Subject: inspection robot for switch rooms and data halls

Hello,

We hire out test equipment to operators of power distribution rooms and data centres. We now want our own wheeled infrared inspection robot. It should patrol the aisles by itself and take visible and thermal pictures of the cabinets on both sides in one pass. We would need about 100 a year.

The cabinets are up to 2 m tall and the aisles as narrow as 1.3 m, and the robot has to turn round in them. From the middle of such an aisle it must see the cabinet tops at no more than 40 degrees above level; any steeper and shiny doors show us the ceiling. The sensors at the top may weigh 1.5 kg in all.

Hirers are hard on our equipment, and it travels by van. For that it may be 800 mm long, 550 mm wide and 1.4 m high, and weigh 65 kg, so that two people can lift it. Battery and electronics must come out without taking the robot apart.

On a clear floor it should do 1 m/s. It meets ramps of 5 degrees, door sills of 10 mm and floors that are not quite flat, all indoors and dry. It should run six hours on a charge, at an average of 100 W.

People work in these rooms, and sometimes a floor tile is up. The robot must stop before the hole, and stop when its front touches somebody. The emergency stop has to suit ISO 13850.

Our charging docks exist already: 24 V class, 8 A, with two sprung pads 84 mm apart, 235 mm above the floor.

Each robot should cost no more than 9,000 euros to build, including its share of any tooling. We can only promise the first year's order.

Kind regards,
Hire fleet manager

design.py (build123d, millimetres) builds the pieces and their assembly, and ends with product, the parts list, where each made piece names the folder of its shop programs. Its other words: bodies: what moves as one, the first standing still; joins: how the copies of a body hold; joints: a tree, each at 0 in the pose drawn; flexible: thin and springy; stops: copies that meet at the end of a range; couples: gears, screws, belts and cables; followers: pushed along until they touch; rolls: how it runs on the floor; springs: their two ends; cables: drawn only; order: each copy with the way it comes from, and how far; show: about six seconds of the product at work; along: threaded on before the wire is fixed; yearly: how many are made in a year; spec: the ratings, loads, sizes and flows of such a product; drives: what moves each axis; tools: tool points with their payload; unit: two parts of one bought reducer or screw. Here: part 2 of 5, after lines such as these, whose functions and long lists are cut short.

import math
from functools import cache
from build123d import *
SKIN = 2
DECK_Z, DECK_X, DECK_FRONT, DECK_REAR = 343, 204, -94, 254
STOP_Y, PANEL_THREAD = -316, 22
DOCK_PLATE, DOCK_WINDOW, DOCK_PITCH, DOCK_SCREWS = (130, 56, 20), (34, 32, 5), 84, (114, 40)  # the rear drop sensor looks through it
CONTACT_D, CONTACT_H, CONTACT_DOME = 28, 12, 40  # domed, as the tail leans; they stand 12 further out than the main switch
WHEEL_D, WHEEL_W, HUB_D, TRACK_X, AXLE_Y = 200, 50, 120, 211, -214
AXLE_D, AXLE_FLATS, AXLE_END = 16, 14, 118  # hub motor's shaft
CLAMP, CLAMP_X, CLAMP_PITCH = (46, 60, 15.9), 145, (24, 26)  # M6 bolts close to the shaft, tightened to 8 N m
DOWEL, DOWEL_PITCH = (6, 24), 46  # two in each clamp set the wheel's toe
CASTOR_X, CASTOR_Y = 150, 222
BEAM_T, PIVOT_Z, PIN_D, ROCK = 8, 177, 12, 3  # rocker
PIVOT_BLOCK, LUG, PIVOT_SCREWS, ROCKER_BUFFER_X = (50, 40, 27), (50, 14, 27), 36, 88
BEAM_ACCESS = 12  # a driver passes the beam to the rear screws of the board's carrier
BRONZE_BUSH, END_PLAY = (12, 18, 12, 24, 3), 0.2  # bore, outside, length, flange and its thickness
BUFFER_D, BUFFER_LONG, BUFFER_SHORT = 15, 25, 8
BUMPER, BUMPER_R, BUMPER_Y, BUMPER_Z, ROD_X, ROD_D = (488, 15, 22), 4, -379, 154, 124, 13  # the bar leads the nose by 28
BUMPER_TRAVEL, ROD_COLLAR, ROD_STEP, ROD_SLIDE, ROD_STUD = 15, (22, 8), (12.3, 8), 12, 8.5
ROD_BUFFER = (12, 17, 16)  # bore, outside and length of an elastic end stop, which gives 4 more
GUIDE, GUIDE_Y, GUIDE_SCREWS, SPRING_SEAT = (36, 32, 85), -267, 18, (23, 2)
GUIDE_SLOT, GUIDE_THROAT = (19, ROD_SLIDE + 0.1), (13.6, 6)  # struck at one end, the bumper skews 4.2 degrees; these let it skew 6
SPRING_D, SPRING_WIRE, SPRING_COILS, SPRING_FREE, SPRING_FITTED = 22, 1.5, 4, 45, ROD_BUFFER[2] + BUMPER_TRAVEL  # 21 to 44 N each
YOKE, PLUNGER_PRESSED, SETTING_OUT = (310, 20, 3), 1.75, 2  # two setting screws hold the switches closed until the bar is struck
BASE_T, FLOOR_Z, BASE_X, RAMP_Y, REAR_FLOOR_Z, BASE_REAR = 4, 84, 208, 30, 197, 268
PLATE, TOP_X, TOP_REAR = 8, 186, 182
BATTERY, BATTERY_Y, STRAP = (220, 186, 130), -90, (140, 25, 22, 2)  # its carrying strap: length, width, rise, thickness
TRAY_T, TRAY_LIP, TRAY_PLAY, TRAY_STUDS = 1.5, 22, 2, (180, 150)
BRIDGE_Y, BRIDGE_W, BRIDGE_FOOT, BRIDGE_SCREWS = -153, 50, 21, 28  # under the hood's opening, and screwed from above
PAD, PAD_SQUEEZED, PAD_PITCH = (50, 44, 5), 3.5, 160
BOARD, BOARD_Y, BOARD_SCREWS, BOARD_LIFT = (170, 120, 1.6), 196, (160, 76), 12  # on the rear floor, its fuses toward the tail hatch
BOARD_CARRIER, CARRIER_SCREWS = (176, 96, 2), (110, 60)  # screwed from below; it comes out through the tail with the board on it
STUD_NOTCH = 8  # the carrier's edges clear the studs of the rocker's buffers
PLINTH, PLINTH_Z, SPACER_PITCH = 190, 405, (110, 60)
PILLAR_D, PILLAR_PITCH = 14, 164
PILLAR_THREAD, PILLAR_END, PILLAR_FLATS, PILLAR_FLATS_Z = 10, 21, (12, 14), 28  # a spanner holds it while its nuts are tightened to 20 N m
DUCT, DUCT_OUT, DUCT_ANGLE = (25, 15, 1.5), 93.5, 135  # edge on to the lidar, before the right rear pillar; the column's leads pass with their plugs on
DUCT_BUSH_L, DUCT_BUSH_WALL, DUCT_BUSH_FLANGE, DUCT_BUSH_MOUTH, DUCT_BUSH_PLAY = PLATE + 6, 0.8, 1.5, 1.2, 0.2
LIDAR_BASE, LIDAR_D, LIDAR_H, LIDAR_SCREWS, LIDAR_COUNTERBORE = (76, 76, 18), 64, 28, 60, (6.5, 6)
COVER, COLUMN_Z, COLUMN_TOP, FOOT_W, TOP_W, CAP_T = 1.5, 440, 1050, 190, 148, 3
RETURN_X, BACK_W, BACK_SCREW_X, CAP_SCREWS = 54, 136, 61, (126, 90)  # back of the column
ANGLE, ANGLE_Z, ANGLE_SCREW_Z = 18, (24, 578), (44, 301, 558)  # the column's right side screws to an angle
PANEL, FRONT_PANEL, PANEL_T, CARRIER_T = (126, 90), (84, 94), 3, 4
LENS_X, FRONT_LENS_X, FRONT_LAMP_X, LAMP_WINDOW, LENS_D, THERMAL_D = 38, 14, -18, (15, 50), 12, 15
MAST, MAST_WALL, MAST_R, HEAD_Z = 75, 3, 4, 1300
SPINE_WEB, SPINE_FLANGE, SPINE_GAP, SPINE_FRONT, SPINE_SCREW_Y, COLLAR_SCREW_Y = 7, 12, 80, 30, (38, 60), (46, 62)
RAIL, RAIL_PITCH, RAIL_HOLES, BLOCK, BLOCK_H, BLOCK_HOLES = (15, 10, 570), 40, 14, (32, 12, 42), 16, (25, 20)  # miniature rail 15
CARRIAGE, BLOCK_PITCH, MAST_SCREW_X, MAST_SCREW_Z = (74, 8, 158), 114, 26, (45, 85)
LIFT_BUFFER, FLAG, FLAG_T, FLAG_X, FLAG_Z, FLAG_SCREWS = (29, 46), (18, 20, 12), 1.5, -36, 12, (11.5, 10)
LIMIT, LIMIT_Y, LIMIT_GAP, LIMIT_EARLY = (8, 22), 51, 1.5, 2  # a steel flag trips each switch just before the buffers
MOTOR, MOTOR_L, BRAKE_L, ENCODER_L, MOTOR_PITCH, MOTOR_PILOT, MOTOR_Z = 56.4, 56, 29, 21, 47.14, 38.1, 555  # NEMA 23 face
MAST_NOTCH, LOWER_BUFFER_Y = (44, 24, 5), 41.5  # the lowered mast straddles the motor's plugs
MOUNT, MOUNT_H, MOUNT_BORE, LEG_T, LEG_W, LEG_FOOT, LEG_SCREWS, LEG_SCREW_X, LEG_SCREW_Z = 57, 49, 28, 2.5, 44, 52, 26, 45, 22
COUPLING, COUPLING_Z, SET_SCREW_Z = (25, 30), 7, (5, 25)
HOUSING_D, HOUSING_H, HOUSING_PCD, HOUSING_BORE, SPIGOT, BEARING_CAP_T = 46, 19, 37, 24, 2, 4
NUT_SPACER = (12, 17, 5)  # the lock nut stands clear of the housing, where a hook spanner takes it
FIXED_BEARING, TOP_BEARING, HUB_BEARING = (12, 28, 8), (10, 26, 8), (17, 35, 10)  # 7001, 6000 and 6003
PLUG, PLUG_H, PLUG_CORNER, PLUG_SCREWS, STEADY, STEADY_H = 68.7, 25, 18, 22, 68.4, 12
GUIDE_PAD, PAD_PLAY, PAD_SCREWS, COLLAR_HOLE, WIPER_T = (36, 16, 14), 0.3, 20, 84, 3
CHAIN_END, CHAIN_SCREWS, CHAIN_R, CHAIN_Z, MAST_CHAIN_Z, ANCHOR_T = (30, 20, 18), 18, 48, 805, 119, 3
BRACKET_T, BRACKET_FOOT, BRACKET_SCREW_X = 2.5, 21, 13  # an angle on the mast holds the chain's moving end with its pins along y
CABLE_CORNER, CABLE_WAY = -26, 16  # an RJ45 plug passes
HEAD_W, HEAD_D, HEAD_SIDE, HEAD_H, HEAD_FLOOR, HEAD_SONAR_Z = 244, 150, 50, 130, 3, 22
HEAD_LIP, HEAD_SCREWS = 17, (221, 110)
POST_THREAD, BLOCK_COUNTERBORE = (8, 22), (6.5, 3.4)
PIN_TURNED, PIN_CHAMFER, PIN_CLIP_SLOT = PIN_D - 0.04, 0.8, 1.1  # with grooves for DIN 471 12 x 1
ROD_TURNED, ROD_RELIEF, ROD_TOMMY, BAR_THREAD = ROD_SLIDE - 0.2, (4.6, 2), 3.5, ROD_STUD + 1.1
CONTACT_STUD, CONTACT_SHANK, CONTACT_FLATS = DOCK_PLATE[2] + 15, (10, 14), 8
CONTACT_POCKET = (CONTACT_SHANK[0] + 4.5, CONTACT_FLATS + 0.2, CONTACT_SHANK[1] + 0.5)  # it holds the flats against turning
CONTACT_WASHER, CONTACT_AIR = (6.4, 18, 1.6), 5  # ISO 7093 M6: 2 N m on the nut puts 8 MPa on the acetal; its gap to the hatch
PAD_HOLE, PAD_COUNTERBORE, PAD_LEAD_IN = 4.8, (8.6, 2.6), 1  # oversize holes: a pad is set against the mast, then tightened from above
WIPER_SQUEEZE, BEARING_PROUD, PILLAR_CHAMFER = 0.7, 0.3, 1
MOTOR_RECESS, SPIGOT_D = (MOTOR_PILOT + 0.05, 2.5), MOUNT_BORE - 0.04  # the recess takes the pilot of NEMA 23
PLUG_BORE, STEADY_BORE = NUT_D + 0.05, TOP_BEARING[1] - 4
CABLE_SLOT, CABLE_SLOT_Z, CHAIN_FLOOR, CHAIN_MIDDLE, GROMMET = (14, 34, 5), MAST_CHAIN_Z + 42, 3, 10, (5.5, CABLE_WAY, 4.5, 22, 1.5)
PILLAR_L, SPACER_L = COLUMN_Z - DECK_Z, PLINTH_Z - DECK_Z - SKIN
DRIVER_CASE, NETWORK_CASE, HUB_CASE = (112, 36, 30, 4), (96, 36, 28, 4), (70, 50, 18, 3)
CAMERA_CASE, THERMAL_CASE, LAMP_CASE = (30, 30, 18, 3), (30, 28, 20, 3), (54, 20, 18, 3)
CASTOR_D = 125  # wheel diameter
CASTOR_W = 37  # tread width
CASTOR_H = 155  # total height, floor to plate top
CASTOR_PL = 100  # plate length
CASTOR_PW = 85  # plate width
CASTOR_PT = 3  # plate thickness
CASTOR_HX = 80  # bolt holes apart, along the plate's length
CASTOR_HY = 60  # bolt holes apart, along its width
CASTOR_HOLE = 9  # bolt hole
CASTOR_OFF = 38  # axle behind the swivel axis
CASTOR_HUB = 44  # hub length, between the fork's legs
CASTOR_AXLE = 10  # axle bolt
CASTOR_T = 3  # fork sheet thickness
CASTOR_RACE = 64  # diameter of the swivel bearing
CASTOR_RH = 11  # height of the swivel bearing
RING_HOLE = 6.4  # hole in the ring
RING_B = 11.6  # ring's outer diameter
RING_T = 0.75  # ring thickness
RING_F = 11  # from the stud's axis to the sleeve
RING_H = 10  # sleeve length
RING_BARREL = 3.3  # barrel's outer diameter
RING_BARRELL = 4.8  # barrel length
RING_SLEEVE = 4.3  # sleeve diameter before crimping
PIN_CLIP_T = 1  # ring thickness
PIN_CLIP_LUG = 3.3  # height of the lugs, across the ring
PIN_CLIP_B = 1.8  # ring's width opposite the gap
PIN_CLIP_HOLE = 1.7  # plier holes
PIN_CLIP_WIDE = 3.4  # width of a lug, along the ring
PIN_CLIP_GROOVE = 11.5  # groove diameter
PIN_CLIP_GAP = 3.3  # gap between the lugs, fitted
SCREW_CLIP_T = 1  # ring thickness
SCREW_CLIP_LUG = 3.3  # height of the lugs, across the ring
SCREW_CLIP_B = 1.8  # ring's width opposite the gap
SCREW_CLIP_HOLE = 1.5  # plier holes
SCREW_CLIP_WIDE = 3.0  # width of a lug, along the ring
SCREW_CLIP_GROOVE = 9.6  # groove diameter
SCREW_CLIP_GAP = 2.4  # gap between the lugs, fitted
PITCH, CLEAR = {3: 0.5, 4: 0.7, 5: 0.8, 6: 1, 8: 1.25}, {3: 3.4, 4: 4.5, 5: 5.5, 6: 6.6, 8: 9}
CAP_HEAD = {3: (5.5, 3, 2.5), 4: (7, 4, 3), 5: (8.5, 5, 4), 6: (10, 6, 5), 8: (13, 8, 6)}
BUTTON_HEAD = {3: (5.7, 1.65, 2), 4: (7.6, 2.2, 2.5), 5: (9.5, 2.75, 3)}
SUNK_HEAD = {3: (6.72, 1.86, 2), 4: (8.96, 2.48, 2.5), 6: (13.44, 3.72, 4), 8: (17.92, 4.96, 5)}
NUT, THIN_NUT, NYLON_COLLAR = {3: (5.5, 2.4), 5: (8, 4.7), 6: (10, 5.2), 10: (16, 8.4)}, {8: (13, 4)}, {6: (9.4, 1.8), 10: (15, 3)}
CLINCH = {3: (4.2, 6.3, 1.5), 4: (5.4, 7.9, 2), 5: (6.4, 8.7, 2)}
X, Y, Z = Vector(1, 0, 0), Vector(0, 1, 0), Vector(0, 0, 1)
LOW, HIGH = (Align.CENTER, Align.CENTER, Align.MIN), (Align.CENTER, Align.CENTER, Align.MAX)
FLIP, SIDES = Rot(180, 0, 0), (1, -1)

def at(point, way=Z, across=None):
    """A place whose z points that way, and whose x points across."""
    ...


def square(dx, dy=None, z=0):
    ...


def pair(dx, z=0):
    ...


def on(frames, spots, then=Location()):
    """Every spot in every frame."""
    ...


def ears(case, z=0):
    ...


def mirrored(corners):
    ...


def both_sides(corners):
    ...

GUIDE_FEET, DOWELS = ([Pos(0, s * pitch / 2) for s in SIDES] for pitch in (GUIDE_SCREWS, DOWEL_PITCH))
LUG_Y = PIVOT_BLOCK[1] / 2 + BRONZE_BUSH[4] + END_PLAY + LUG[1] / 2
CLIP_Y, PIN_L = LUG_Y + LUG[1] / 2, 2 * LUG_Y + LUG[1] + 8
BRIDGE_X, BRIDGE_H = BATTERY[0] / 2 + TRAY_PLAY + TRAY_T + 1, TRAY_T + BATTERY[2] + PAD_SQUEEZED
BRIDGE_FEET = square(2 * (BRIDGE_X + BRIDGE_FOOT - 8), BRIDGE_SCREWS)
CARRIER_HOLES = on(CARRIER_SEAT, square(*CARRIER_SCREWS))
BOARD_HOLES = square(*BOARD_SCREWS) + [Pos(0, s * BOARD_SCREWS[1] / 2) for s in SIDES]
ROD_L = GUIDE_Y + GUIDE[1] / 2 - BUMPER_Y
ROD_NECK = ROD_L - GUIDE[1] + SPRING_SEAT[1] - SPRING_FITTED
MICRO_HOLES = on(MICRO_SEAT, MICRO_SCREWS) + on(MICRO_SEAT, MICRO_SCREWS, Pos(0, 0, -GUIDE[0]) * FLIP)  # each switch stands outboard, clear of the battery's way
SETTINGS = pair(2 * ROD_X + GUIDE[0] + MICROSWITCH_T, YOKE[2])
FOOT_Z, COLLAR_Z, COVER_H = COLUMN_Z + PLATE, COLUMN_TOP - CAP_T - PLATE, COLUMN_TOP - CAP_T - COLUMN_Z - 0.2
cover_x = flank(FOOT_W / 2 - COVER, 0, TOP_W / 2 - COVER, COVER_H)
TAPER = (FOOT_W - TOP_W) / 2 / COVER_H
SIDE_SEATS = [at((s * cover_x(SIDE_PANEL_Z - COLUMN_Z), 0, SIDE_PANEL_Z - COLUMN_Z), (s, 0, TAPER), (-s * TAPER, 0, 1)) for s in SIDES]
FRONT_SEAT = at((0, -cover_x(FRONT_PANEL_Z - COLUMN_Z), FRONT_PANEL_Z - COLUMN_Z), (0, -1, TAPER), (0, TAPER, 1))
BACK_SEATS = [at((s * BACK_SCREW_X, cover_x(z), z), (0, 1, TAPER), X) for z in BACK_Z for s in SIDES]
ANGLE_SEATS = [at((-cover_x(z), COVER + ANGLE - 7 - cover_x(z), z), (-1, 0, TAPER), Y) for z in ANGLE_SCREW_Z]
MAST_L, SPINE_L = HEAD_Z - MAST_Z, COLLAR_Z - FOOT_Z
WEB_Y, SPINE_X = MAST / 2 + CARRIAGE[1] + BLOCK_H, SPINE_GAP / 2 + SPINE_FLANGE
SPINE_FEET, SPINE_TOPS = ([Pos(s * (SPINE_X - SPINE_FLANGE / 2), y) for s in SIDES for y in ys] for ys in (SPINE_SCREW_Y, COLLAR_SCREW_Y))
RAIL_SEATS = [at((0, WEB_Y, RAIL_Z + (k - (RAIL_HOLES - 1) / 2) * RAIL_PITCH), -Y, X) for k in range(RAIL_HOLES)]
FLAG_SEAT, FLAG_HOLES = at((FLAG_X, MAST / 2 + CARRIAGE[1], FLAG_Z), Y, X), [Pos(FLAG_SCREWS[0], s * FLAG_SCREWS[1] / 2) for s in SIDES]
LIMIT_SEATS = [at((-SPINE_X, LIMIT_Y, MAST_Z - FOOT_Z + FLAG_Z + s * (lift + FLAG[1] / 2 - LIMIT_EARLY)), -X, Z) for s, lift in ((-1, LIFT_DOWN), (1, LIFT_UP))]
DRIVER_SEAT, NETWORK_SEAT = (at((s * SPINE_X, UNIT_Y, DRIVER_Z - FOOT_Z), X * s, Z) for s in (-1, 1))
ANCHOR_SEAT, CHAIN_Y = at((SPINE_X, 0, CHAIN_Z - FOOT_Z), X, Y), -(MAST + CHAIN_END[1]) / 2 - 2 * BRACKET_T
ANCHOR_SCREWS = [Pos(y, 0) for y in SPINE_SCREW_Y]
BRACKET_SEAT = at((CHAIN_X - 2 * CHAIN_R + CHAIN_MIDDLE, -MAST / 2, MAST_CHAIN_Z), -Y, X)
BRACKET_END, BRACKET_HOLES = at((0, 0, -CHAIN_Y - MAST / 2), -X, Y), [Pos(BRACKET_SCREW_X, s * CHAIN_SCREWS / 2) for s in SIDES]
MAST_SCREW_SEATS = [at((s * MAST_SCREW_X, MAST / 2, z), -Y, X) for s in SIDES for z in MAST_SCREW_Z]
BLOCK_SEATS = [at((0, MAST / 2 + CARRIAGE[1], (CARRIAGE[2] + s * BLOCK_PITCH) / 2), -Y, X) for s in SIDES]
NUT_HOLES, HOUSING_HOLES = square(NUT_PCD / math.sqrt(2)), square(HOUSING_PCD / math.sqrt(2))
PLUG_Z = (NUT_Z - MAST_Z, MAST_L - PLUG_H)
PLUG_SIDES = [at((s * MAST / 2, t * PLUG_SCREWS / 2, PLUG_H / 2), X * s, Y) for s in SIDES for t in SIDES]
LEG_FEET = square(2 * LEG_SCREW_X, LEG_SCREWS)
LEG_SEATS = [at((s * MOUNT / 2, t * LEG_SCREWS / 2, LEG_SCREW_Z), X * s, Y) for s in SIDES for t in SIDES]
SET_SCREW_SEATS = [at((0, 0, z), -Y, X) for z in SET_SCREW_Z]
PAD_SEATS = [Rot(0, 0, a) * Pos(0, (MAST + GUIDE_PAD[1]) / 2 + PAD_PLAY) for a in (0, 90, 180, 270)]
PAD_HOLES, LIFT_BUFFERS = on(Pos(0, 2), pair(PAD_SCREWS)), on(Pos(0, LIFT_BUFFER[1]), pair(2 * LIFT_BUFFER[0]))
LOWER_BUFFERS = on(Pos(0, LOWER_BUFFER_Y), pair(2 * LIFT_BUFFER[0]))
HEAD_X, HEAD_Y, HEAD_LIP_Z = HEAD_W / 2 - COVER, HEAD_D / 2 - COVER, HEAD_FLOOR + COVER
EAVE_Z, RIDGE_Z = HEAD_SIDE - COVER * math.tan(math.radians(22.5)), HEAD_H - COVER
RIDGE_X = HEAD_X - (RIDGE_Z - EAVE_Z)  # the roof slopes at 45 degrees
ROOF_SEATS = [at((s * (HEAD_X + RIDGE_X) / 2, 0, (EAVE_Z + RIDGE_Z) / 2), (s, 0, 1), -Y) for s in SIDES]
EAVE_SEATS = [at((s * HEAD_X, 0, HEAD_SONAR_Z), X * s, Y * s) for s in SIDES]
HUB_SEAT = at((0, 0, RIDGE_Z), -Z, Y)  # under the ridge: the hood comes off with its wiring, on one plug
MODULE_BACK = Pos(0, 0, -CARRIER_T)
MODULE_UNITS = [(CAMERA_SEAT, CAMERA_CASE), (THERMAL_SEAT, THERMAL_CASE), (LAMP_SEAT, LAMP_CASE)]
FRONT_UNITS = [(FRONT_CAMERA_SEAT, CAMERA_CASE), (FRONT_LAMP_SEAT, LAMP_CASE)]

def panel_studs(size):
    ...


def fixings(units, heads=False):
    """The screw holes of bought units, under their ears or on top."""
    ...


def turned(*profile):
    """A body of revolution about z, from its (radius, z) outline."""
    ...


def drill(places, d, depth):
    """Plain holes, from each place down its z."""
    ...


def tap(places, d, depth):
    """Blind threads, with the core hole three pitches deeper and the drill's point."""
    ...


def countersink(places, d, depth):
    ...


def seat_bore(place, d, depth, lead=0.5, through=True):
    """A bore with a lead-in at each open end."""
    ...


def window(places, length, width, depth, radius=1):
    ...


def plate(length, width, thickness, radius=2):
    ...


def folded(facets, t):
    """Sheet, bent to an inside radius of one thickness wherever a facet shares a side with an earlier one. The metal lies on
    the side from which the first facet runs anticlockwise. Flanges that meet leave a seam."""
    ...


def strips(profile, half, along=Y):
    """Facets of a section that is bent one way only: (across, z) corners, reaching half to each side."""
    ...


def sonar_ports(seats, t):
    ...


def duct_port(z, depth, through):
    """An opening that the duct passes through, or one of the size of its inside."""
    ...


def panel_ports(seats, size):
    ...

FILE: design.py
@cache
def make_rocker_beam():
    top = Pos(0, 0, BEAM_T)
    with BuildPart() as beam:
        add(plate(2 * CASTOR_X + CASTOR_PL, CASTOR_PW, BEAM_T, 8))
        drill(on(pair(2 * CASTOR_X, BEAM_T), square(CASTOR_HX, CASTOR_HY)), 8, BEAM_T)
        drill(on(top, pair(PIVOT_SCREWS)), CLEAR[6], BEAM_T)
        drill(pair(2 * CASTOR_X, BEAM_T), 40, BEAM_T)
        drill(on(Pos(0, -CASTOR_Y, BEAM_T - REAR_FLOOR_Z), CARRIER_HOLES[::2]), BEAM_ACCESS, BEAM_T)
    return beam.part


@cache
def make_pivot_block():
    with BuildPart() as block:
        Box(*PIVOT_BLOCK, align=LOW)
        seat_bore(at((0, PIVOT_BLOCK[1] / 2, PIVOT_Z - CASTOR_H - BEAM_T), Y), BRONZE_BUSH[1], PIVOT_BLOCK[1])
        tap(on(FLIP, pair(PIVOT_SCREWS)), 6, 14)
    return block.part


@cache
def make_rocker_lug():
    with BuildPart() as lug:
        Box(*LUG, align=HIGH)
        seat_bore(at((0, LUG[1] / 2, PIVOT_Z - REAR_FLOOR_Z + BASE_T), Y), PIN_D, LUG[1])
        tap(pair(PIVOT_SCREWS), 6, 14)
    return lug.part


@cache
def make_rocker_pin():
    r, groove, flank = PIN_TURNED / 2, PIN_CLIP_GROOVE / 2, CLIP_Y + PIN_CLIP_SLOT
    half = [(r, CLIP_Y), (groove, CLIP_Y), (groove, flank), (r, flank), (r, PIN_L / 2 - PIN_CHAMFER), (r - PIN_CHAMFER, PIN_L / 2), (0, PIN_L / 2)]
    with BuildPart() as pin:
        add(turned(*[(x, -z) for x, z in half[::-1]], *half))
    return pin.part


@cache
def make_battery_tray():
    x, y, up = BATTERY[0] / 2 + TRAY_PLAY, BATTERY[1] / 2 + TRAY_PLAY, Z * (TRAY_LIP - TRAY_T)
    rim = [Vector(x, y, TRAY_T), Vector(x, -y, TRAY_T), Vector(-x, -y, TRAY_T), Vector(-x, y, TRAY_T)]
    with BuildPart() as tray:
        add(folded([rim, *([p, q, q + up, p + up] for p, q in zip(rim, rim[1:] + rim[:1]))], TRAY_T))
        drill(square(*TRAY_STUDS, TRAY_T), 3, TRAY_T)
    return tray.part


@cache
def make_battery_bridge():
    half = [(BRIDGE_X, BRIDGE_H), (BRIDGE_X, 0), (BRIDGE_X + BRIDGE_FOOT, 0)]
    with BuildPart() as bridge:
        add(folded(strips([(-x, z) for x, z in half[::-1]] + half, BRIDGE_W / 2), TRAY_T))
        drill(on(Pos(0, 0, TRAY_T), BRIDGE_FEET), CLEAR[5], TRAY_T)
    return bridge.part


@cache
def make_battery_pad():
    with BuildPart() as pad:
        add(plate(*PAD, 5))
    return pad.part


@cache
def make_board_carrier():
    top = Pos(0, 0, BOARD_CARRIER[2])
    with BuildPart() as sheet:
        add(plate(*BOARD_CARRIER, 5))
        drill(on(top, BOARD_HOLES), CLINCH[3][0], BOARD_CARRIER[2])
        drill(on(top, square(*CARRIER_SCREWS)), CLINCH[4][0], BOARD_CARRIER[2])
        drill(on(top * Pos(0, CASTOR_Y - LUG_Y - BOARD_Y), pair(PIVOT_SCREWS)), CAP_HEAD[6][0] + 1, BOARD_CARRIER[2])  # the heads of two lug screws place it
        drill(on(top * Pos(0, CASTOR_Y - BOARD_Y), pair(2 * ROCKER_BUFFER_X)), STUD_NOTCH, BOARD_CARRIER[2])
    return sheet.part


@cache
def make_power_board():
    with BuildPart() as board:
        add(plate(*BOARD, 3))
        drill(on(Pos(0, 0, BOARD[2]), BOARD_HOLES), 3.2, BOARD[2])
    return board.part


@cache
def make_dock_plate():
    with BuildPart() as insulator:
        add(plate(*DOCK_PLATE, 4))
        window([Pos(0, 0, DOCK_PLATE[2])], *DOCK_WINDOW[:2], DOCK_PLATE[2], DOCK_WINDOW[2])
        drill(pair(DOCK_PITCH, DOCK_PLATE[2]), CLEAR[6], DOCK_PLATE[2])
        with BuildSketch(*pair(DOCK_PITCH, DOCK_PLATE[2])):
            SlotOverall(*CONTACT_POCKET[:2])
        extrude(amount=-CONTACT_POCKET[2], mode=Mode.SUBTRACT)
        tap(on(FLIP, square(*DOCK_SCREWS)), 4, 12)
    return insulator.part


@cache
def make_dock_contact():
    r, shank = CONTACT_D / 2, CONTACT_SHANK[0] / 2
    rim = (r, CONTACT_H - CONTACT_DOME + math.sqrt(CONTACT_DOME ** 2 - r ** 2))
    with BuildPart() as contact:
        with BuildSketch(Plane.XZ):
            with BuildLine():
                RadiusArc((0, CONTACT_H), rim, CONTACT_DOME)
                Polyline(rim, (r, 0), (shank, 0), (shank, 0.5 - CONTACT_SHANK[1]), (shank - 0.5, -CONTACT_SHANK[1]), (3, -CONTACT_SHANK[1]),
                         (3, 0.7 - CONTACT_STUD), (2.3, -CONTACT_STUD), (0, -CONTACT_STUD), (0, CONTACT_H))
            make_face()
        revolve(axis=Axis.Z)
        with Locations(*[(0, s * (CONTACT_FLATS + shank) / 2) for s in SIDES]):
            Box(CONTACT_SHANK[0], shank, CONTACT_SHANK[1], align=HIGH, mode=Mode.SUBTRACT)
    return contact.part


# Bumper

@cache
def make_bumper_bar():
    with BuildPart() as bar:
        with BuildSketch(Plane.YZ):
            RectangleRounded(BUMPER[1], BUMPER[2], BUMPER_R)
        extrude(amount=BUMPER[0] / 2, both=True)
        tap([at((s * ROD_X, BUMPER[1] / 2, 0), Y) for s in SIDES], 6, BAR_THREAD)
    return bar.part


@cache
def make_bumper_rod():
    r, step, slide, core, relief = ROD_D / 2, ROD_STEP[0] / 2, ROD_TURNED / 2, ROD_RELIEF[0] / 2, -ROD_RELIEF[1]
    collar, fore, aft = ROD_COLLAR[0] / 2, ROD_NECK - ROD_COLLAR[1], ROD_NECK + ROD_STEP[1]
    with BuildPart() as rod:
        add(turned((0, -ROD_STUD), (core, -ROD_STUD), (3, 0.7 - ROD_STUD), (3, relief), (core, relief), (core, 0), (r, 0), (r, fore), (collar, fore),
                   (collar, ROD_NECK), (step, ROD_NECK), (step, aft), (slide, aft + 1), (slide, ROD_L - 0.5), (slide - 0.5, ROD_L), (0, ROD_L)))
        tap([Pos(0, 0, ROD_L)], 4, 9)
        drill([at((collar, 0, ROD_NECK - ROD_COLLAR[1] / 2), X)], ROD_TOMMY, 2 * collar)  # for the tommy bar that tightens it
    return rod.part


@cache
def make_rod_buffer():
    """Inside the spring; it meets the guide at the end of the stroke."""
    with BuildPart() as buffer:
        add(sleeve(*ROD_BUFFER[:2], 0, ROD_BUFFER[2]))
    return buffer.part


@cache
def make_bumper_spring():
    with BuildPart() as spring:
        Cylinder(SPRING_D / 2, SPRING_FITTED, align=LOW)
        Cylinder(SPRING_D / 2 - SPRING_WIRE, SPRING_FITTED, align=LOW, mode=Mode.SUBTRACT)
    return spring.part


@cache
def make_bumper_guide():
    with BuildPart() as guide:
        Box(*GUIDE, align=LOW)
        mouth = at((0, -GUIDE[1] / 2, BUMPER_Z - FLOOR_Z), -Y, X)
        with BuildSketch(Plane(mouth)):
            SlotOverall(GUIDE_THROAT[0], GUIDE_SLOT[1])
        extrude(amount=-GUIDE[1], mode=Mode.SUBTRACT)
        with BuildSketch(Plane(mouth).offset(-GUIDE[1])):
            SlotOverall(*GUIDE_SLOT)
        extrude(amount=GUIDE[1] - SPRING_SEAT[1] - GUIDE_THROAT[1], mode=Mode.SUBTRACT)
        seat_bore(mouth, *SPRING_SEAT, through=False)
        tap(on(FLIP, GUIDE_FEET), 6, 14)
        tap(MICRO_HOLES, 3, 6.5)
    return guide.part


@cache
def make_bumper_yoke():
    with BuildPart() as yoke:
        add(plate(*YOKE, 3))
        drill(pair(2 * ROD_X, YOKE[2]), CLEAR[4], YOKE[2])
        drill(SETTINGS, 5, YOKE[2])
    return yoke.part


# Plinth and column

@cache
def make_pillar():
    """The lidar looks out between the four."""
    r, thread, tip = PILLAR_D / 2, PILLAR_THREAD / 2, PILLAR_L / 2 + PILLAR_END
    end = [(r, PILLAR_L / 2), (thread, PILLAR_L / 2), (thread, tip - PILLAR_CHAMFER), (thread - PILLAR_CHAMFER, tip), (0, tip)]
    with BuildPart() as pillar:
        add(turned(*[(x, -z) for x, z in end[::-1]], *end))
        with Locations(*[(0, s * (PILLAR_FLATS[0] + r) / 2, PILLAR_FLATS_Z) for s in SIDES]):
            Box(PILLAR_D, r, PILLAR_FLATS[1], mode=Mode.SUBTRACT)
    return pillar.part


@cache
def make_cable_duct():
    """Captive between top plate and foot plate. It shares a pillar's shadow, so the lidar sees the dock, and 40 degrees each way astern."""
    with BuildPart() as duct:
        with BuildSketch():
            RectangleRounded(*DUCT[:2], DUCT[2] + 1)
            RectangleRounded(DUCT[0] - 2 * DUCT[2], DUCT[1] - 2 * DUCT[2], 1, mode=Mode.SUBTRACT)
        extrude(amount=PILLAR_L - 0.5)
    return duct.part


@cache
def make_duct_bush():
    """It reaches through the plate into each end of the duct, and its round mouth keeps the leads off the cut edges."""
    length, width = (side - 2 * DUCT[2] - DUCT_BUSH_PLAY for side in DUCT[:2])
    with BuildPart() as bush:
        add(plate(*DUCT[:2], DUCT_BUSH_FLANGE, 2 + DUCT[2]))
        with Locations((0, 0, -DUCT_BUSH_L)):
            add(plate(length, width, DUCT_BUSH_L))
        window([Pos(0, 0, DUCT_BUSH_FLANGE)], length - 2 * DUCT_BUSH_WALL, width - 2 * DUCT_BUSH_WALL, DUCT_BUSH_L + DUCT_BUSH_FLANGE, 2 - DUCT_BUSH_WALL)
        fillet(bush.faces().sort_by(Axis.Z)[-1].inner_wires()[0].edges(), DUCT_BUSH_MOUTH)
    return bush.part


@cache
def make_plinth():
    half, low, top = PLINTH / 2 - SKIN, DECK_Z + SKIN - PLINTH_Z + 0.3, Pos(0, 0, SKIN)
    rim = [Vector(half, half), Vector(-half, half), Vector(-half, -half), Vector(half, -half)]
    with BuildPart() as plinth:
        add(folded([rim, *([p, q, q + Z * low, p + Z * low] for p, q in zip(rim, rim[1:] + rim[:1]))], SKIN))
        drill([top], LIDAR_D + 3, SKIN)
        drill(on(top, square(PILLAR_PITCH)), PILLAR_D + 1, SKIN)
        drill(on(top, square(LIDAR_SCREWS)), CLINCH[3][0], SKIN)
        duct_port(SKIN, SKIN, True)
        drill(on(top, square(*SPACER_PITCH)), CLEAR[4], SKIN)
    return plinth.part


@cache
def make_foot_plate():
    top, side = Pos(0, 0, PLATE), 2 * cover_x(PLATE) - 0.3
    with BuildPart() as foot:
        add(plate(side, side, PLATE, 3))
        drill(on(top, square(PILLAR_PITCH)), PILLAR_THREAD + 0.2, PLATE)
        countersink(on(SPINE_FEET, [FLIP]), 6, PLATE)
        drill(on(top, LEG_FEET + LOWER_BUFFERS), 4, PLATE)
        duct_port(PLATE, PLATE, False)
        tap(BACK_SEATS[:2], 3, 8)
    return foot.part


def spine_section():
    with BuildSketch(mode=Mode.PRIVATE) as section:
        Polygon(*[p[:2] for p in both_sides([(SPINE_GAP / 2, WEB_Y, 0), (SPINE_GAP / 2, SPINE_FRONT, 0), (SPINE_X, SPINE_FRONT, 0),
                                             (SPINE_X, WEB_Y + SPINE_WEB, 0)])], align=None)
        fillet(section.vertices(), 1.5)
    return section.sketch


@cache
def make_spine():
    with BuildPart() as spine:
        extrude(spine_section(), amount=SPINE_L)
        tap(on(SPINE_FEET, [FLIP]) + on(SPINE_TOPS, [Pos(0, 0, SPINE_L)]), 6, 14)
        drill(RAIL_SEATS, 3, SPINE_WEB)
        drill(LIMIT_SEATS, LIMIT[0], SPINE_FLANGE)  # M8 x 1
        drill(fixings([(DRIVER_SEAT, DRIVER_CASE), (NETWORK_SEAT, NETWORK_CASE)]), 4, SPINE_FLANGE)
        tap(on(ANCHOR_SEAT, ANCHOR_SCREWS), 4, 8.2)
    return spine.part


@cache
def make_collar():
    top, side = Pos(0, 0, PLATE), 2 * cover_x(COVER_H) - 0.3
    with BuildPart() as collar:
        add(plate(side, side, PLATE, 3))
        window([top], COLLAR_HOLE, COLLAR_HOLE, PLATE, 6)
        countersink(on(top, SPINE_TOPS), 6, PLATE)
        drill(on(top, on(PAD_SEATS, PAD_HOLES)), PAD_HOLE, PLATE)
        drill(on(top, on(PAD_SEATS, PAD_HOLES)), *PAD_COUNTERBORE)
        drill(on(top, LIFT_BUFFERS), 4, PLATE)
        drill(on(top, square(*CAP_SCREWS)), 3, PLATE)
        tap(on(Pos(0, 0, COLUMN_Z - COLLAR_Z), BACK_SEATS[-2:]), 3, 8)
    return collar.part


@cache
def make_guide_pad():
    with BuildPart() as pad:
        Box(*GUIDE_PAD, align=HIGH)
        chamfer(pad.edges().filter_by(Axis.X).group_by(Axis.Y)[0], PAD_LEAD_IN)
        drill(PAD_HOLES, 4, GUIDE_PAD[2])
    return pad.part


@cache
def make_column_cap():
    with BuildPart() as cap:
        add(plate(TOP_W, TOP_W, CAP_T, 2 * COVER))
        window([Pos(0, 0, CAP_T)], MAST + 2, MAST + 2, CAP_T, MAST_R + 1)
        countersink(square(*CAP_SCREWS, CAP_T), 3, CAP_T)
    return cap.part


@cache
def make_wiper():
    with BuildPart() as wiper:
        add(plate(COLLAR_HOLE - 0.5, COLLAR_HOLE - 0.5, WIPER_T, 6))
        window([Pos(0, 0, WIPER_T)], MAST - 2 * WIPER_SQUEEZE, MAST - 2 * WIPER_SQUEEZE, WIPER_T, MAST_R - WIPER_SQUEEZE)
    return wiper.part


def column_wall(k, front):
    """One side with its return flange. Both walls slide off sideways, with mast, collar and head left in place."""
    low, high = cover_x(0), cover_x(COVER_H)
    fore, aft = [(low, -low, 0), (high, -high, COVER_H)], [(high, high, COVER_H), (low, low, 0)]
    facets = [both_sides(fore), fore + aft, [*aft, (RETURN_X, low, 0), (RETURN_X, high, COVER_H)]]
    screws = on(BACK_SEATS[k::2], [Pos(0, 0, COVER)])
    with BuildPart(mode=Mode.PRIVATE) as wall:
        add(folded(facets if front else [mirrored(facet) for facet in facets[1:]], COVER))
        panel_ports([SIDE_SEATS[k]], PANEL)
        if front:
            panel_ports([FRONT_SEAT], FRONT_PANEL)
        else:
            drill(on(ANGLE_SEATS, [Pos(0, 0, COVER)]), CLEAR[3], COVER)
        drill([screws[0], screws[-1]], CLEAR[3], COVER)
        drill(screws[1:-1], CLINCH[3][0], COVER)
    return wall.part


@cache
def make_column_cover():
    return column_wall(0, True)


@cache
def make_column_side():
    return column_wall(1, False)


@cache
def make_corner_angle():
    """Welded behind the front wall's free edge."""
    low, high = (Vector(c, c, z) for z in ANGLE_Z for c in [COVER * math.hypot(1, TAPER) - cover_x(z)])
    with BuildPart() as angle:
        add(folded([[low, low + X * ANGLE, high + X * ANGLE, high], [low, high, high + Y * ANGLE, low + Y * ANGLE]], COVER))
        drill(ANGLE_SEATS, CLINCH[3][0], COVER)
    return angle.part


BACK_FACE = at((0, cover_x(COVER_H / 2), COVER_H / 2), (0, 1, TAPER), X) * Pos(0, 0, COVER)


@cache
def make_back_cover():
    with BuildPart() as cover:
        add(plate(BACK_W, COVER_H, COVER))
        drill(on(BACK_FACE.inverse(), BACK_SEATS, Pos(0, 0, 2 * COVER)), CLEAR[3], COVER)
        window([Pos(0, y + 8 * k, COVER) for y in (-270, 200) for k in range(5)], 70, 4, COVER, 1.5)  # vents
    return cover.part


# Lift

@cache
def make_motor_leg():
    height = MOTOR_Z - FOOT_Z + LEG_SCREW_Z
    with BuildPart() as leg:
        add(folded(strips([(MOUNT / 2, height + 10), (MOUNT / 2, 0), (LEG_FOOT, 0)], LEG_W / 2), LEG_T))
        drill(on(Pos(0, 0, LEG_T), LEG_FEET[:2]), CLEAR[4], LEG_T)
        drill(on(Pos(LEG_T, 0, MOTOR_Z - FOOT_Z), LEG_SEATS[:2]), CLEAR[4], LEG_T)
    return leg.part


@cache
def make_motor_mount():
    top = Pos(0, 0, MOUNT_H)
    with BuildPart() as mount:
        add(plate(MOUNT, MOUNT, MOUNT_H, 3))
        seat_bore(top, MOUNT_BORE, MOUNT_H, through=False)
        seat_bore(FLIP, *MOTOR_RECESS, through=False)
        tap(on(FLIP, square(MOTOR_PITCH)), 4, 10)
        tap(on(top, HOUSING_HOLES), 4, 10)
        tap(LEG_SEATS, 4, 7)
        drill(on(Pos(0, -MOUNT / 2, COUPLING_Z), SET_SCREW_SEATS), 7, MOUNT / 2)  # a key reaches the coupling
    return mount.part


@cache
def make_bearing_housing():
    r, spigot, seat, bore, floor = HOUSING_D / 2, SPIGOT_D / 2, FIXED_BEARING[1] / 2, HOUSING_BORE / 2, HOUSING_H - 2 * FIXED_BEARING[2]
    top = HOUSING_H - BEARING_PROUD  # the cap bears on the outer rings
    with BuildPart() as housing:
        add(turned((bore, -SPIGOT), (spigot - 0.5, -SPIGOT), (spigot, 0.5 - SPIGOT), (spigot, 0), (r, 0), (r, top), (seat + 0.5, top),
                   (seat, top - 0.5), (seat, floor), (bore, floor)))
        drill(on(Pos(0, 0, top), HOUSING_HOLES), CLEAR[4], top)
    return housing.part


@cache
def make_bearing_cap():
    with BuildPart() as cap:
        Cylinder(HOUSING_D / 2 + 2, BEARING_CAP_T, align=LOW)
        drill([Pos(0, 0, BEARING_CAP_T)], HOUSING_BORE - 1, BEARING_CAP_T)
        drill(on(Pos(0, 0, BEARING_CAP_T), HOUSING_HOLES), CLEAR[4], BEARING_CAP_T)
    return cap.part

def octagon(side):
    """The mast's inside, less the corners."""
    with BuildSketch(mode=Mode.PRIVATE) as section:
        Rectangle(side, side)
        chamfer(section.vertices(), PLUG_CORNER)
    return section.sketch


@cache
def make_mast_plug():
    """One carries the ball nut, one the head."""
    top = Pos(0, 0, PLUG_H)
    with BuildPart() as plug:
        extrude(octagon(PLUG), amount=PLUG_H)
        chamfer(plug.edges().group_by(Axis.Z)[-1], 0.5)
        seat_bore(top, PLUG_BORE, PLUG_H)
        drill([top * Pos(CABLE_CORNER, CABLE_CORNER)], CABLE_WAY, PLUG_H)
        drill(on(top, NUT_HOLES), 5, PLUG_H)
        tap(on(PLUG_SIDES, [Pos(0, 0, (PLUG - MAST) / 2)]), 4, 10)
    return plug.part


@cache
def make_screw_steady():
    """Holds the screw's top bearing between a shoulder and a cap, and slides in the mast."""
    top = Pos(0, 0, STEADY_H)
    with BuildPart() as steady:
        extrude(octagon(STEADY), amount=STEADY_H)
        chamfer(steady.edges().group_by(Axis.Z)[-1], 1)
        drill([top], STEADY_BORE, STEADY_H)
        drill([top * Pos(CABLE_CORNER, CABLE_CORNER)], CABLE_WAY, STEADY_H)
        seat_bore(top, *TOP_BEARING[1:], through=False)
        drill(on(top, HOUSING_HOLES), 4, STEADY_H)
    return steady.part


@cache
def make_carriage():
    front = on(BLOCK_SEATS, square(*BLOCK_HOLES, CARRIAGE[1]))
    with BuildPart() as carriage:
        with Locations(at((0, MAST / 2 + CARRIAGE[1], CARRIAGE[2] / 2), -Y, X)):
            add(plate(CARRIAGE[0], CARRIAGE[2], CARRIAGE[1]))
        drill(front, CLEAR[3], CARRIAGE[1])
        drill(front, *BLOCK_COUNTERBORE)
        drill(MAST_SCREW_SEATS, 5, CARRIAGE[1])
        drill(on(FLAG_SEAT, FLAG_HOLES), 3, CARRIAGE[1])
    return carriage.part


@cache
def make_limit_flag():
    with BuildPart() as flag:
        add(folded(strips([(FLAG[0], FLAG_T), (FLAG_T, FLAG_T), (FLAG_T, FLAG[2])], FLAG[1] / 2), FLAG_T))
        drill(on(Pos(0, 0, FLAG_T), FLAG_HOLES), CLEAR[3], FLAG_T)
    return flag.part


@cache
def make_mast():
    with BuildPart() as mast:
        with BuildSketch():
            RectangleRounded(MAST, MAST, MAST_R)
            RectangleRounded(MAST - 2 * MAST_WALL, MAST - 2 * MAST_WALL, MAST_R - MAST_WALL, mode=Mode.SUBTRACT)
        extrude(amount=MAST_L)
        countersink(on([Pos(0, 0, z) for z in PLUG_Z], PLUG_SIDES), 4, MAST_WALL)
        drill(on(MAST_SCREW_SEATS, [Pos(0, 0, MAST_WALL)]), CLEAR[5], MAST_WALL)
        drill(on(MAST_SCREW_SEATS, [Pos(0, 0, MAST)]), 11, MAST_WALL)  # the carriage's screws go in through the front wall
        drill(on(BRACKET_SEAT, BRACKET_HOLES), 3, MAST_WALL)
        window([at((0, -MAST / 2, 0), -Y, X)], MAST_NOTCH[0], 2 * MAST_NOTCH[1], MAST_WALL, MAST_NOTCH[2])
        window([at((CABLE_CORNER, -MAST / 2, CABLE_SLOT_Z), -Y, X)], *CABLE_SLOT[:2], MAST_WALL, CABLE_SLOT[2])
    return mast.part


ANCHOR_END = at((CHAIN_Y, 0, ANCHOR_T), Z, Y)


@cache
def make_chain_anchor():
    fore, aft = CHAIN_Y - CHAIN_END[1] / 2, SPINE_SCREW_Y[1] + 8
    with BuildPart() as anchor:
        with Locations(((fore + aft) / 2, 0)):
            add(plate(aft - fore, CHAIN_END[0] + 2, ANCHOR_T, 3))
        drill(on(Pos(0, 0, ANCHOR_T), ANCHOR_SCREWS), CLEAR[4], ANCHOR_T)
        drill(on(ANCHOR_END, pair(CHAIN_SCREWS)), 3, ANCHOR_T)
    return anchor.part


@cache
def make_chain_bracket():
    section = [(BRACKET_FOOT, BRACKET_T), (BRACKET_T, BRACKET_T), (BRACKET_T, 2 * BRACKET_T + CHAIN_END[1])]
    with BuildPart() as bracket:
        add(folded(strips(section, CHAIN_END[0] / 2), BRACKET_T))
        drill(on(Pos(0, 0, BRACKET_T), BRACKET_HOLES), CLEAR[3], BRACKET_T)
        drill(on(BRACKET_END, pair(CHAIN_SCREWS)), 3, BRACKET_T)
    return bracket.part


# Head and sensor panels

@cache
def make_head_floor():
    top = Pos(0, 0, HEAD_FLOOR)
    with BuildPart() as floor:
        add(plate(HEAD_W, 2 * HEAD_Y - 0.4, HEAD_FLOOR, 1))
        drill(on(top, NUT_HOLES), CLEAR[5], HEAD_FLOOR)
        drill(on(top, square(*HEAD_SCREWS)), CLEAR[3], HEAD_FLOOR)
        drill([top * Pos(CABLE_CORNER, CABLE_CORNER)], GROMMET[1], HEAD_FLOOR)
    return floor.part


@cache
def make_head_hood():
    half = [(HEAD_X - HEAD_LIP, HEAD_LIP_Z), (HEAD_X, HEAD_LIP_Z), (HEAD_X, EAVE_Z), (RIDGE_X, RIDGE_Z)]
    with BuildPart() as hood:
        add(folded(strips([(-x, z) for x, z in half] + half[::-1], HEAD_Y), COVER))
        panel_ports(ROOF_SEATS, PANEL)
        sonar_ports(EAVE_SEATS, COVER)
        drill(on(HUB_SEAT, ears(HUB_CASE)), 3, COVER)  # flush studs, painted over
        drill(square(*HEAD_SCREWS, HEAD_LIP_Z), CLINCH[3][0], COVER)
    return hood.part


@cache
def make_head_gable():
    half = [(HEAD_W / 2, 0, 0), (HEAD_W / 2, HEAD_SIDE, 0), (HEAD_W / 2 - HEAD_H + HEAD_SIDE, HEAD_H, 0)]
    with BuildPart() as gable:
        with BuildSketch() as outline:
            Polygon(*[p[:2] for p in both_sides(half)], align=None)
            fillet(outline.vertices().group_by(Axis.Y)[1] + outline.vertices().group_by(Axis.Y)[2], 2 * COVER)
        extrude(amount=COVER)
        sonar_ports([Pos(0, HEAD_SONAR_Z)], COVER)
    return gable.part


def optic_ports(units, top, depth, play):
    for seat, case in units:
        place = Pos(seat.position.X, 0, top)
        if case is LAMP_CASE:
            window([place], LAMP_WINDOW[0] + play, LAMP_WINDOW[1] + play, depth, 3)
        else:
            drill([place], (LENS_D if case is CAMERA_CASE else THERMAL_D) + play, depth)


def panel(size, units):
    with BuildPart(mode=Mode.PRIVATE) as pane:
        add(plate(*size, PANEL_T, 1))
        optic_ports(units, PANEL_T, PANEL_T, 0.5)
    return pane.part


def carrier(size, units):
    with BuildPart(mode=Mode.PRIVATE) as back:
        with Locations(MODULE_BACK):
            add(plate(size[0] + 20, size[1] + 6, CARRIER_T))
        optic_ports(units, 0, CARRIER_T, 1)
        drill(panel_studs(size), CLEAR[3], CARRIER_T)
        drill(fixings(units), 3, CARRIER_T)
    return back.part


@cache
def make_sensor_panel():
    return panel(PANEL, MODULE_UNITS)


@cache
def make_front_panel():
    return panel(FRONT_PANEL, FRONT_UNITS)


@cache
def make_sensor_carrier():
    return carrier(PANEL, MODULE_UNITS)


@cache
def make_front_carrier():
    return carrier(FRONT_PANEL, FRONT_UNITS)


# Standard parts

def key_socket(flats, top, depth):
    with BuildPart(mode=Mode.PRIVATE) as key:
        with BuildSketch(Plane.XY.offset(top)):
            RegularPolygon(flats / 2, 6, major_radius=False)
        extrude(amount=-depth)
    add(key.part, mode=Mode.SUBTRACT)


@cache
def make_screw(standard, d, length):
    shank = [(0, -length), (0.38 * d, -length), (d / 2, 0.12 * d - length)]
    across, high, key = {"ISO4762": CAP_HEAD, "ISO7380": BUTTON_HEAD, "ISO10642": SUNK_HEAD}[standard][d]
    r = across / 2
    head = {"ISO4762": [(d / 2, 0), (r, 0), (r, 0.9 * high), (0.9 * r, high), (0, high)],
            "ISO7380": [(d / 2, 0), (r, 0), (r, 0.15 * high), (0.85 * r, 0.55 * high), (0.5 * r, high), (0, high)],
            "ISO10642": [(d / 2, -high), (r, 0), (0, 0)]}[standard]
    with BuildPart() as screw:
        add(turned(*shank, *head))
        key_socket(key, head[-1][1], 0.55 * high)
    return screw.part


@cache
def make_set_screw(d, length):
    with BuildPart() as screw:
        add(turned((0, 0), (d / 2, 0), (d / 2, 0.75 - length), (d / 2 - 0.75, -length), (0, -length)))
        key_socket(d / 2, 0, d / 2)
    return screw.part


@cache
def make_nut(d, thin=False):
    flats, high = (THIN_NUT if thin else NUT)[d]
    with BuildPart() as nut:
        with BuildSketch():
            RegularPolygon(flats / 2, 6, major_radius=False)
            Circle(d / 2, mode=Mode.SUBTRACT)
        extrude(amount=high)
    return nut.part


@cache
def make_nylon_nut(d):
    high, r, collar = NUT[d][1], NYLON_COLLAR[d][0] / 2, NYLON_COLLAR[d][1]
    with BuildPart() as nut:
        add(make_nut(d))
        add(turned((d / 2, high), (r, high), (r, high + 0.6 * collar), (0.85 * r, high + collar), (d / 2, high + collar)))
    return nut.part


@cache
def make_dowel():
    r, length = DOWEL[0] / 2, DOWEL[1]
    return turned((0, 0), (r - 0.6, 0), (r, 0.6), (r, length - 0.6), (r - 0.6, length), (0, length))


@cache
def make_nut_spacer():
    return sleeve(*NUT_SPACER[:2], 0, NUT_SPACER[2])


@cache
def make_contact_washer():
    return sleeve(*CONTACT_WASHER[:2], 0, CONTACT_WASHER[2])


def sleeve(bore, outside, low, high):
    return turned((bore / 2, low), (outside / 2, low), (outside / 2, high), (bore / 2, high))


@cache
def make_stud(length):
    return turned((0, 0), (1.5, 0), (1.5, length - 0.4), (1.1, length), (0, length))


@cache
def make_clinch_nut(d):
    shank, body, high = CLINCH[d]
    return turned((d / 2, -0.9), (shank / 2, -0.9), (shank / 2, 0), (body / 2, 0), (body / 2, high), (d / 2, high))


@cache
def make_standoff():
    return sleeve(3, CLINCH[3][0], 0, BOARD_LIFT)


@cache
def make_plinth_spacer():
    with BuildPart() as spacer:
        with BuildSketch():
            RegularPolygon(4, 6, major_radius=False)
        extrude(amount=SPACER_L)
        Cylinder(2, 10, align=HIGH)
        drill([Pos(0, 0, SPACER_L)], 4, 10)
    return spacer.part


def make_pin_clip_ring():
    inner = PIN_CLIP_GROOVE / 2  # it sits on the groove's floor
    across = PIN_CLIP_GAP / 2 + PIN_CLIP_WIDE / 2  # from the middle to a plier hole
    with BuildPart() as ring:
        with BuildSketch() as flat:
            with Locations((0, 0.2 * PIN_CLIP_B)):
                Circle(inner + 0.8 * PIN_CLIP_B)  # off centre: the ring thins towards its lugs
            with Locations((-across, -0.6 * inner), (across, -0.6 * inner)):
                Rectangle(PIN_CLIP_WIDE, inner + PIN_CLIP_LUG, align=(Align.CENTER, Align.MAX))
            Circle(inner + PIN_CLIP_LUG, mode=Mode.INTERSECT)
            Circle(inner, mode=Mode.SUBTRACT)
            Rectangle(PIN_CLIP_GAP, inner + 2 * PIN_CLIP_LUG, align=(Align.CENTER, Align.MAX), mode=Mode.SUBTRACT)
            fillet(flat.vertices(), 0.15 * PIN_CLIP_B)
            down = math.sqrt((inner + PIN_CLIP_LUG - PIN_CLIP_HOLE) ** 2 - across**2)
            with Locations((-across, -down), (across, -down)):
                Circle(PIN_CLIP_HOLE / 2, mode=Mode.SUBTRACT)  # for the pliers
        extrude(amount=PIN_CLIP_T)
    return ring.part


def make_screw_clip_ring():
    inner = SCREW_CLIP_GROOVE / 2  # it sits on the groove's floor
    across = SCREW_CLIP_GAP / 2 + SCREW_CLIP_WIDE / 2  # from the middle to a plier hole
    with BuildPart() as ring:
        with BuildSketch() as flat:
            with Locations((0, 0.2 * SCREW_CLIP_B)):
                Circle(inner + 0.8 * SCREW_CLIP_B)  # off centre: the ring thins towards its lugs
            with Locations((-across, -0.6 * inner), (across, -0.6 * inner)):
                Rectangle(SCREW_CLIP_WIDE, inner + SCREW_CLIP_LUG, align=(Align.CENTER, Align.MAX))
            Circle(inner + SCREW_CLIP_LUG, mode=Mode.INTERSECT)
            Circle(inner, mode=Mode.SUBTRACT)
            Rectangle(SCREW_CLIP_GAP, inner + 2 * SCREW_CLIP_LUG, align=(Align.CENTER, Align.MAX), mode=Mode.SUBTRACT)
            fillet(flat.vertices(), 0.15 * SCREW_CLIP_B)
            down = math.sqrt((inner + SCREW_CLIP_LUG - SCREW_CLIP_HOLE) ** 2 - across**2)
            with Locations((-across, -down), (across, -down)):
                Circle(SCREW_CLIP_HOLE / 2, mode=Mode.SUBTRACT)  # for the pliers
        extrude(amount=SCREW_CLIP_T)
    return ring.part


@cache
def make_flanged_bush(bore, outside, length, flange, t):
    return turned((bore / 2, t), (flange / 2, t), (flange / 2, 0), (outside / 2, 0), (outside / 2, t - length + 0.5), (outside / 2 - 0.4, t - length), (bore / 2, t - length))


@cache
def make_inner_ring(bore, outside, width):
    return sleeve(bore, bore + 0.32 * (outside - bore), 0, width)


@cache
def make_outer_ring(bore, outside, width):
    return sleeve(bore + 0.32 * (outside - bore) + 0.6, outside, 0, width)


@cache
def make_buffer(height):
    return turned((0, -6), (2, -6), (2, 0), (BUFFER_D / 2, 0), (BUFFER_D / 2, height - 1), (BUFFER_D / 2 - 1, height), (0, height))


def make_ring_terminal():
    with BuildPart() as terminal:
        with BuildSketch():
            Circle(RING_B / 2)
            with Locations((RING_F / 2 - 0.1, 0)):
                Rectangle(RING_F - 0.2, 0.85 * RING_BARREL)  # the neck, which runs into the barrel
            Circle(RING_HOLE / 2, mode=Mode.SUBTRACT)
        extrude(amount=RING_T)
        with BuildSketch(Plane.YZ.offset(RING_F - 0.8)):
            with Locations((0, RING_BARREL / 2)):
                Circle(RING_BARREL / 2)
                Circle(RING_BARREL / 2 - RING_T, mode=Mode.SUBTRACT)
        extrude(amount=RING_BARRELL)
    return terminal.part


def make_ring_sleeve():
    with BuildPart() as cover:
        with BuildSketch(Plane.YZ.offset(RING_F)):
            with Locations((0, RING_BARREL / 2)):
                Circle(RING_SLEEVE / 2)
                Circle(RING_BARREL / 2 + 0.03, mode=Mode.SUBTRACT)
        extrude(amount=RING_H)
    return cover.part


@cache
def make_panel_nut():
    with BuildPart() as nut:
        add(sleeve(PANEL_THREAD, 29, 0, 6))
        with PolarLocations(14.5, 12):
            Cylinder(1.4, 6, align=LOW, mode=Mode.SUBTRACT)
    return nut.part


# Hub servo motor, about the wheel's middle, z outward

HUB_R, SHAFT_END, SHAFT_SHOULDER, HUB_BEARING_Z = HUB_D / 2, AXLE_END - TRACK_X, CLAMP_X + CLAMP[0] / 2 - TRACK_X, (-24, 4)


@cache
def make_hub_shaft():
    with BuildPart() as shaft:
        add(turned((4.5, SHAFT_END), (AXLE_D / 2 - 0.5, SHAFT_END), (AXLE_D / 2, SHAFT_END + 0.5), (AXLE_D / 2, SHAFT_SHOULDER), (10, SHAFT_SHOULDER),
                   (10, HUB_BEARING_Z[0]), (HUB_BEARING[0] / 2, HUB_BEARING_Z[0]), (HUB_BEARING[0] / 2, 14), (0, 14), (0, -8), (4.5, -8)))
        with Locations(*[(0, s * (AXLE_FLATS + 4) / 2, SHAFT_END) for s in SIDES]):
            Box(AXLE_D, 4, SHAFT_SHOULDER - SHAFT_END, align=LOW, mode=Mode.SUBTRACT)
    return shaft.part


@cache
def make_hub_stator():
    bore = HUB_BEARING[0] / 2
    with BuildPart() as stator:
        add(turned((bore, -14), (11, -14), (11, -8), (30, -8), (30, -11), (51.5, -11), (51.5, 9), (30, 9), (30, -1), (11, -1), (11, 4), (bore, 4)))
        with PolarLocations(46, 27):
            Box(14, 3, 24, mode=Mode.SUBTRACT)
    return stator.part


@cache
def make_hub_encoder():
    return sleeve(23, 56, -12, -8)


@cache
def make_hub_brake():
    """On the shaft; its springs close it on the inner cover when the power is off."""
    return turned((10, -38), (45, -38), (45, -19.5), (25, -19.5), (25, -29), (10, -29))


@cache
def make_hub_rotor():
    """The rim with its magnet ring."""
    return sleeve(104, HUB_D, -14, 13)


@cache
def make_hub_inner_cover():
    """With the shaft seal's lip."""
    seat = HUB_BEARING[1] / 2
    return turned((HUB_R, -14), (seat, -14), (seat, -24), (14, -24), (14, -25), (10.1, -25), (10.1, -28), (24, -28), (24, -19), (HUB_R, -19))


@cache
def make_hub_outer_cover():
    seat = HUB_BEARING[1] / 2
    with BuildPart() as cover:
        with BuildSketch(Plane.XZ) as section:
            Polygon((0, 18), (HUB_R - 14, 18), (HUB_R - 4, 23), (HUB_R, 23), (HUB_R, 13), (24, 13), (24, 4), (seat, 4), (seat, 14), (14, 14), (14, 15), (0, 15), align=None)
            fillet([v for v in section.vertices() if v.X == HUB_R - 14], 16)
        revolve(axis=Axis.Z)
    return cover.part


@cache
def make_tyre():
    with BuildPart() as tyre:
        with BuildSketch(Plane.XZ) as section:
            with Locations((HUB_R, 0)):
                Rectangle(WHEEL_D / 2 - HUB_R, WHEEL_W, align=(Align.MIN, Align.CENTER))
            fillet(section.vertices().group_by(Axis.X)[-1], 22)
            fillet(section.vertices().group_by(Axis.X)[0], 5)
        revolve(axis=Axis.Z)
    return tyre.part


# Plate castor: the plate's top at z = 0, the wheel trailing at -x

def make_castor_plate():
    with BuildPart() as plate:
        with Locations((0, 0, -CASTOR_PT / 2)):
            Box(CASTOR_PL, CASTOR_PW, CASTOR_PT)
        fillet(plate.edges().filter_by(Axis.Z), 2.5 * CASTOR_PT)
        with GridLocations(CASTOR_HX, CASTOR_HY, 2, 2):
            Hole(CASTOR_HOLE / 2)
        with Locations((0, 0, -CASTOR_PT)):  # upper ball race
            Cone(0.36 * CASTOR_RACE, 0.46 * CASTOR_RACE, 0.45 * CASTOR_RH, rotation=(180, 0, 0), align=(Align.CENTER, Align.CENTER, Align.MIN))
        floor = CASTOR_PT + CASTOR_RH + CASTOR_T
        with Locations((0, 0, -floor / 2 - 0.2)):  # king pin, riveted under the fork
            Cylinder(CASTOR_AXLE / 2 + 1, floor + 0.4 - CASTOR_PT)
        with Locations((0, 0, -floor - 0.2)):
            Cone(0.8 * CASTOR_AXLE + 1, 0.6 * CASTOR_AXLE, 0.3 * CASTOR_AXLE, rotation=(180, 0, 0), align=(Align.CENTER, Align.CENTER, Align.MIN))
        Cylinder(0.8 * CASTOR_AXLE, CASTOR_PT, mode=Mode.SUBTRACT)  # the pin's head lies sunk in the plate
    return plate.part


def make_castor_fork():
    top, axle = -CASTOR_PT - CASTOR_RH, CASTOR_D / 2 - CASTOR_H
    with BuildPart() as fork:
        with BuildSketch(Plane.YZ):  # bent sheet: a crown and two legs
            with Locations((0, top - CASTOR_H)):
                RectangleRounded(CASTOR_HUB + 2 * CASTOR_T, 2 * CASTOR_H, 2.5 * CASTOR_T)
                RectangleRounded(CASTOR_HUB, 2 * CASTOR_H - 2 * CASTOR_T, 1.5 * CASTOR_T, mode=Mode.SUBTRACT)
        extrude(amount=2 * CASTOR_D, both=True)
        with BuildSketch(Plane.XZ):  # outline from the side
            with Locations((-CASTOR_OFF, axle)):
                Circle(1.3 * CASTOR_AXLE)
            with Locations((0, top - CASTOR_RH / 2)):
                Rectangle(CASTOR_RACE, CASTOR_RH)
            make_hull()
        extrude(amount=CASTOR_D, both=True, mode=Mode.INTERSECT)
        with Locations((0, 0, top)):  # lower ball race
            Cone(CASTOR_RACE / 2, 0.46 * CASTOR_RACE, 0.5 * CASTOR_RH, align=(Align.CENTER, Align.CENTER, Align.MIN))
        with Locations((0, 0, top)):
            Cylinder(CASTOR_AXLE / 2 + 1.1, 3 * CASTOR_RH, mode=Mode.SUBTRACT)
        with Locations(Location((-CASTOR_OFF, 0, axle), (90, 0, 0))):
            Cylinder(CASTOR_AXLE / 2, CASTOR_HUB + 2 * CASTOR_T + 1.6 * CASTOR_AXLE)
        for side in (-1, 1):  # bolt head and nut
            with BuildSketch(Plane((-CASTOR_OFF, side * (CASTOR_HUB / 2 + CASTOR_T), axle), (1, 0, 0), (0, side, 0))):
                RegularPolygon(0.8 * CASTOR_AXLE, 6, major_radius=False)
            extrude(amount=0.65 * CASTOR_AXLE)
    return fork.part


def make_castor_wheel():
    with BuildPart() as wheel:
        with Locations(Location((-CASTOR_OFF, 0, CASTOR_D / 2 - CASTOR_H), (90, 0, 0))):
            Cylinder(CASTOR_D / 2, CASTOR_W)
        fillet(wheel.edges().filter_by(GeomType.CIRCLE), 0.16 * CASTOR_W)
        for side in (-1, 1):
            with Locations(Location((-CASTOR_OFF, side * CASTOR_W / 2, CASTOR_D / 2 - CASTOR_H), (90, 0, 0))):
                Cylinder(0.38 * CASTOR_D, 0.06 * CASTOR_W, mode=Mode.SUBTRACT)  # the rim lies in from the tread
                Cylinder(0.33 * CASTOR_D, 0.6 * CASTOR_W, mode=Mode.SUBTRACT)
        with Locations(Location((-CASTOR_OFF, 0, CASTOR_D / 2 - CASTOR_H), (90, 0, 0))):
            Cylinder(0.9 * CASTOR_AXLE + 2, CASTOR_HUB - 0.4)
            Cylinder(CASTOR_AXLE / 2 + 0.1, 2 * CASTOR_HUB, mode=Mode.SUBTRACT)
    return wheel.part


# Lift: motor with brake and encoder (its face at z = 0), coupling, ball screw, rail

MOTOR_BACK = -MOTOR_L - BRAKE_L - ENCODER_L
MOTOR_PORTS = [at((x, -25, MOTOR_BACK + ENCODER_L / 2), -Y, X) for x in (-8, 0, 8)]


@cache
def make_lift_motor():
    with BuildPart() as motor:
        Box(MOTOR, MOTOR, MOTOR_L, align=HIGH)
        chamfer(motor.edges().filter_by(Axis.Z), 3)
        for corner in square(MOTOR_PITCH + 9.6, None, -5):
            window([corner], 19.2, 19.2, MOTOR_L, 4.8)
        drill(square(MOTOR_PITCH), 5.1, 5)
        Cylinder(MOTOR_PILOT / 2, 1.6, align=LOW)
        drill([Pos(0, 0, 2)], 8.2, MOTOR_L + 2)
        drill([Pos(0, 0, -10)], 34.6, MOTOR_L - 22)
    return motor.part


@cache
def make_lift_brake():
    return sleeve(8.2, 56, -MOTOR_L - BRAKE_L, -MOTOR_L)


@cache
def make_lift_encoder():
    with BuildPart() as encoder:
        add(turned((0, MOTOR_BACK), (25, MOTOR_BACK), (25, MOTOR_BACK + ENCODER_L), (4.1, MOTOR_BACK + ENCODER_L), (4.1, MOTOR_BACK + 8), (0, MOTOR_BACK + 8)))
        drill(MOTOR_PORTS, 4.6, 4)
    return encoder.part


def flat(radius, low, high):
    with Locations((0, -radius, low)):
        Box(2 * radius, 1, high - low, align=LOW, mode=Mode.SUBTRACT)


@cache
def make_lift_rotor():
    with BuildPart() as rotor:
        add(turned((0, 21), (4, 21), (4, -10.3), (17, -10.3), (17, 12.3 - MOTOR_L), (4, 12.3 - MOTOR_L), (4, MOTOR_BACK + 9), (0, MOTOR_BACK + 9)))
        flat(4, 6, 21)
    return rotor.part
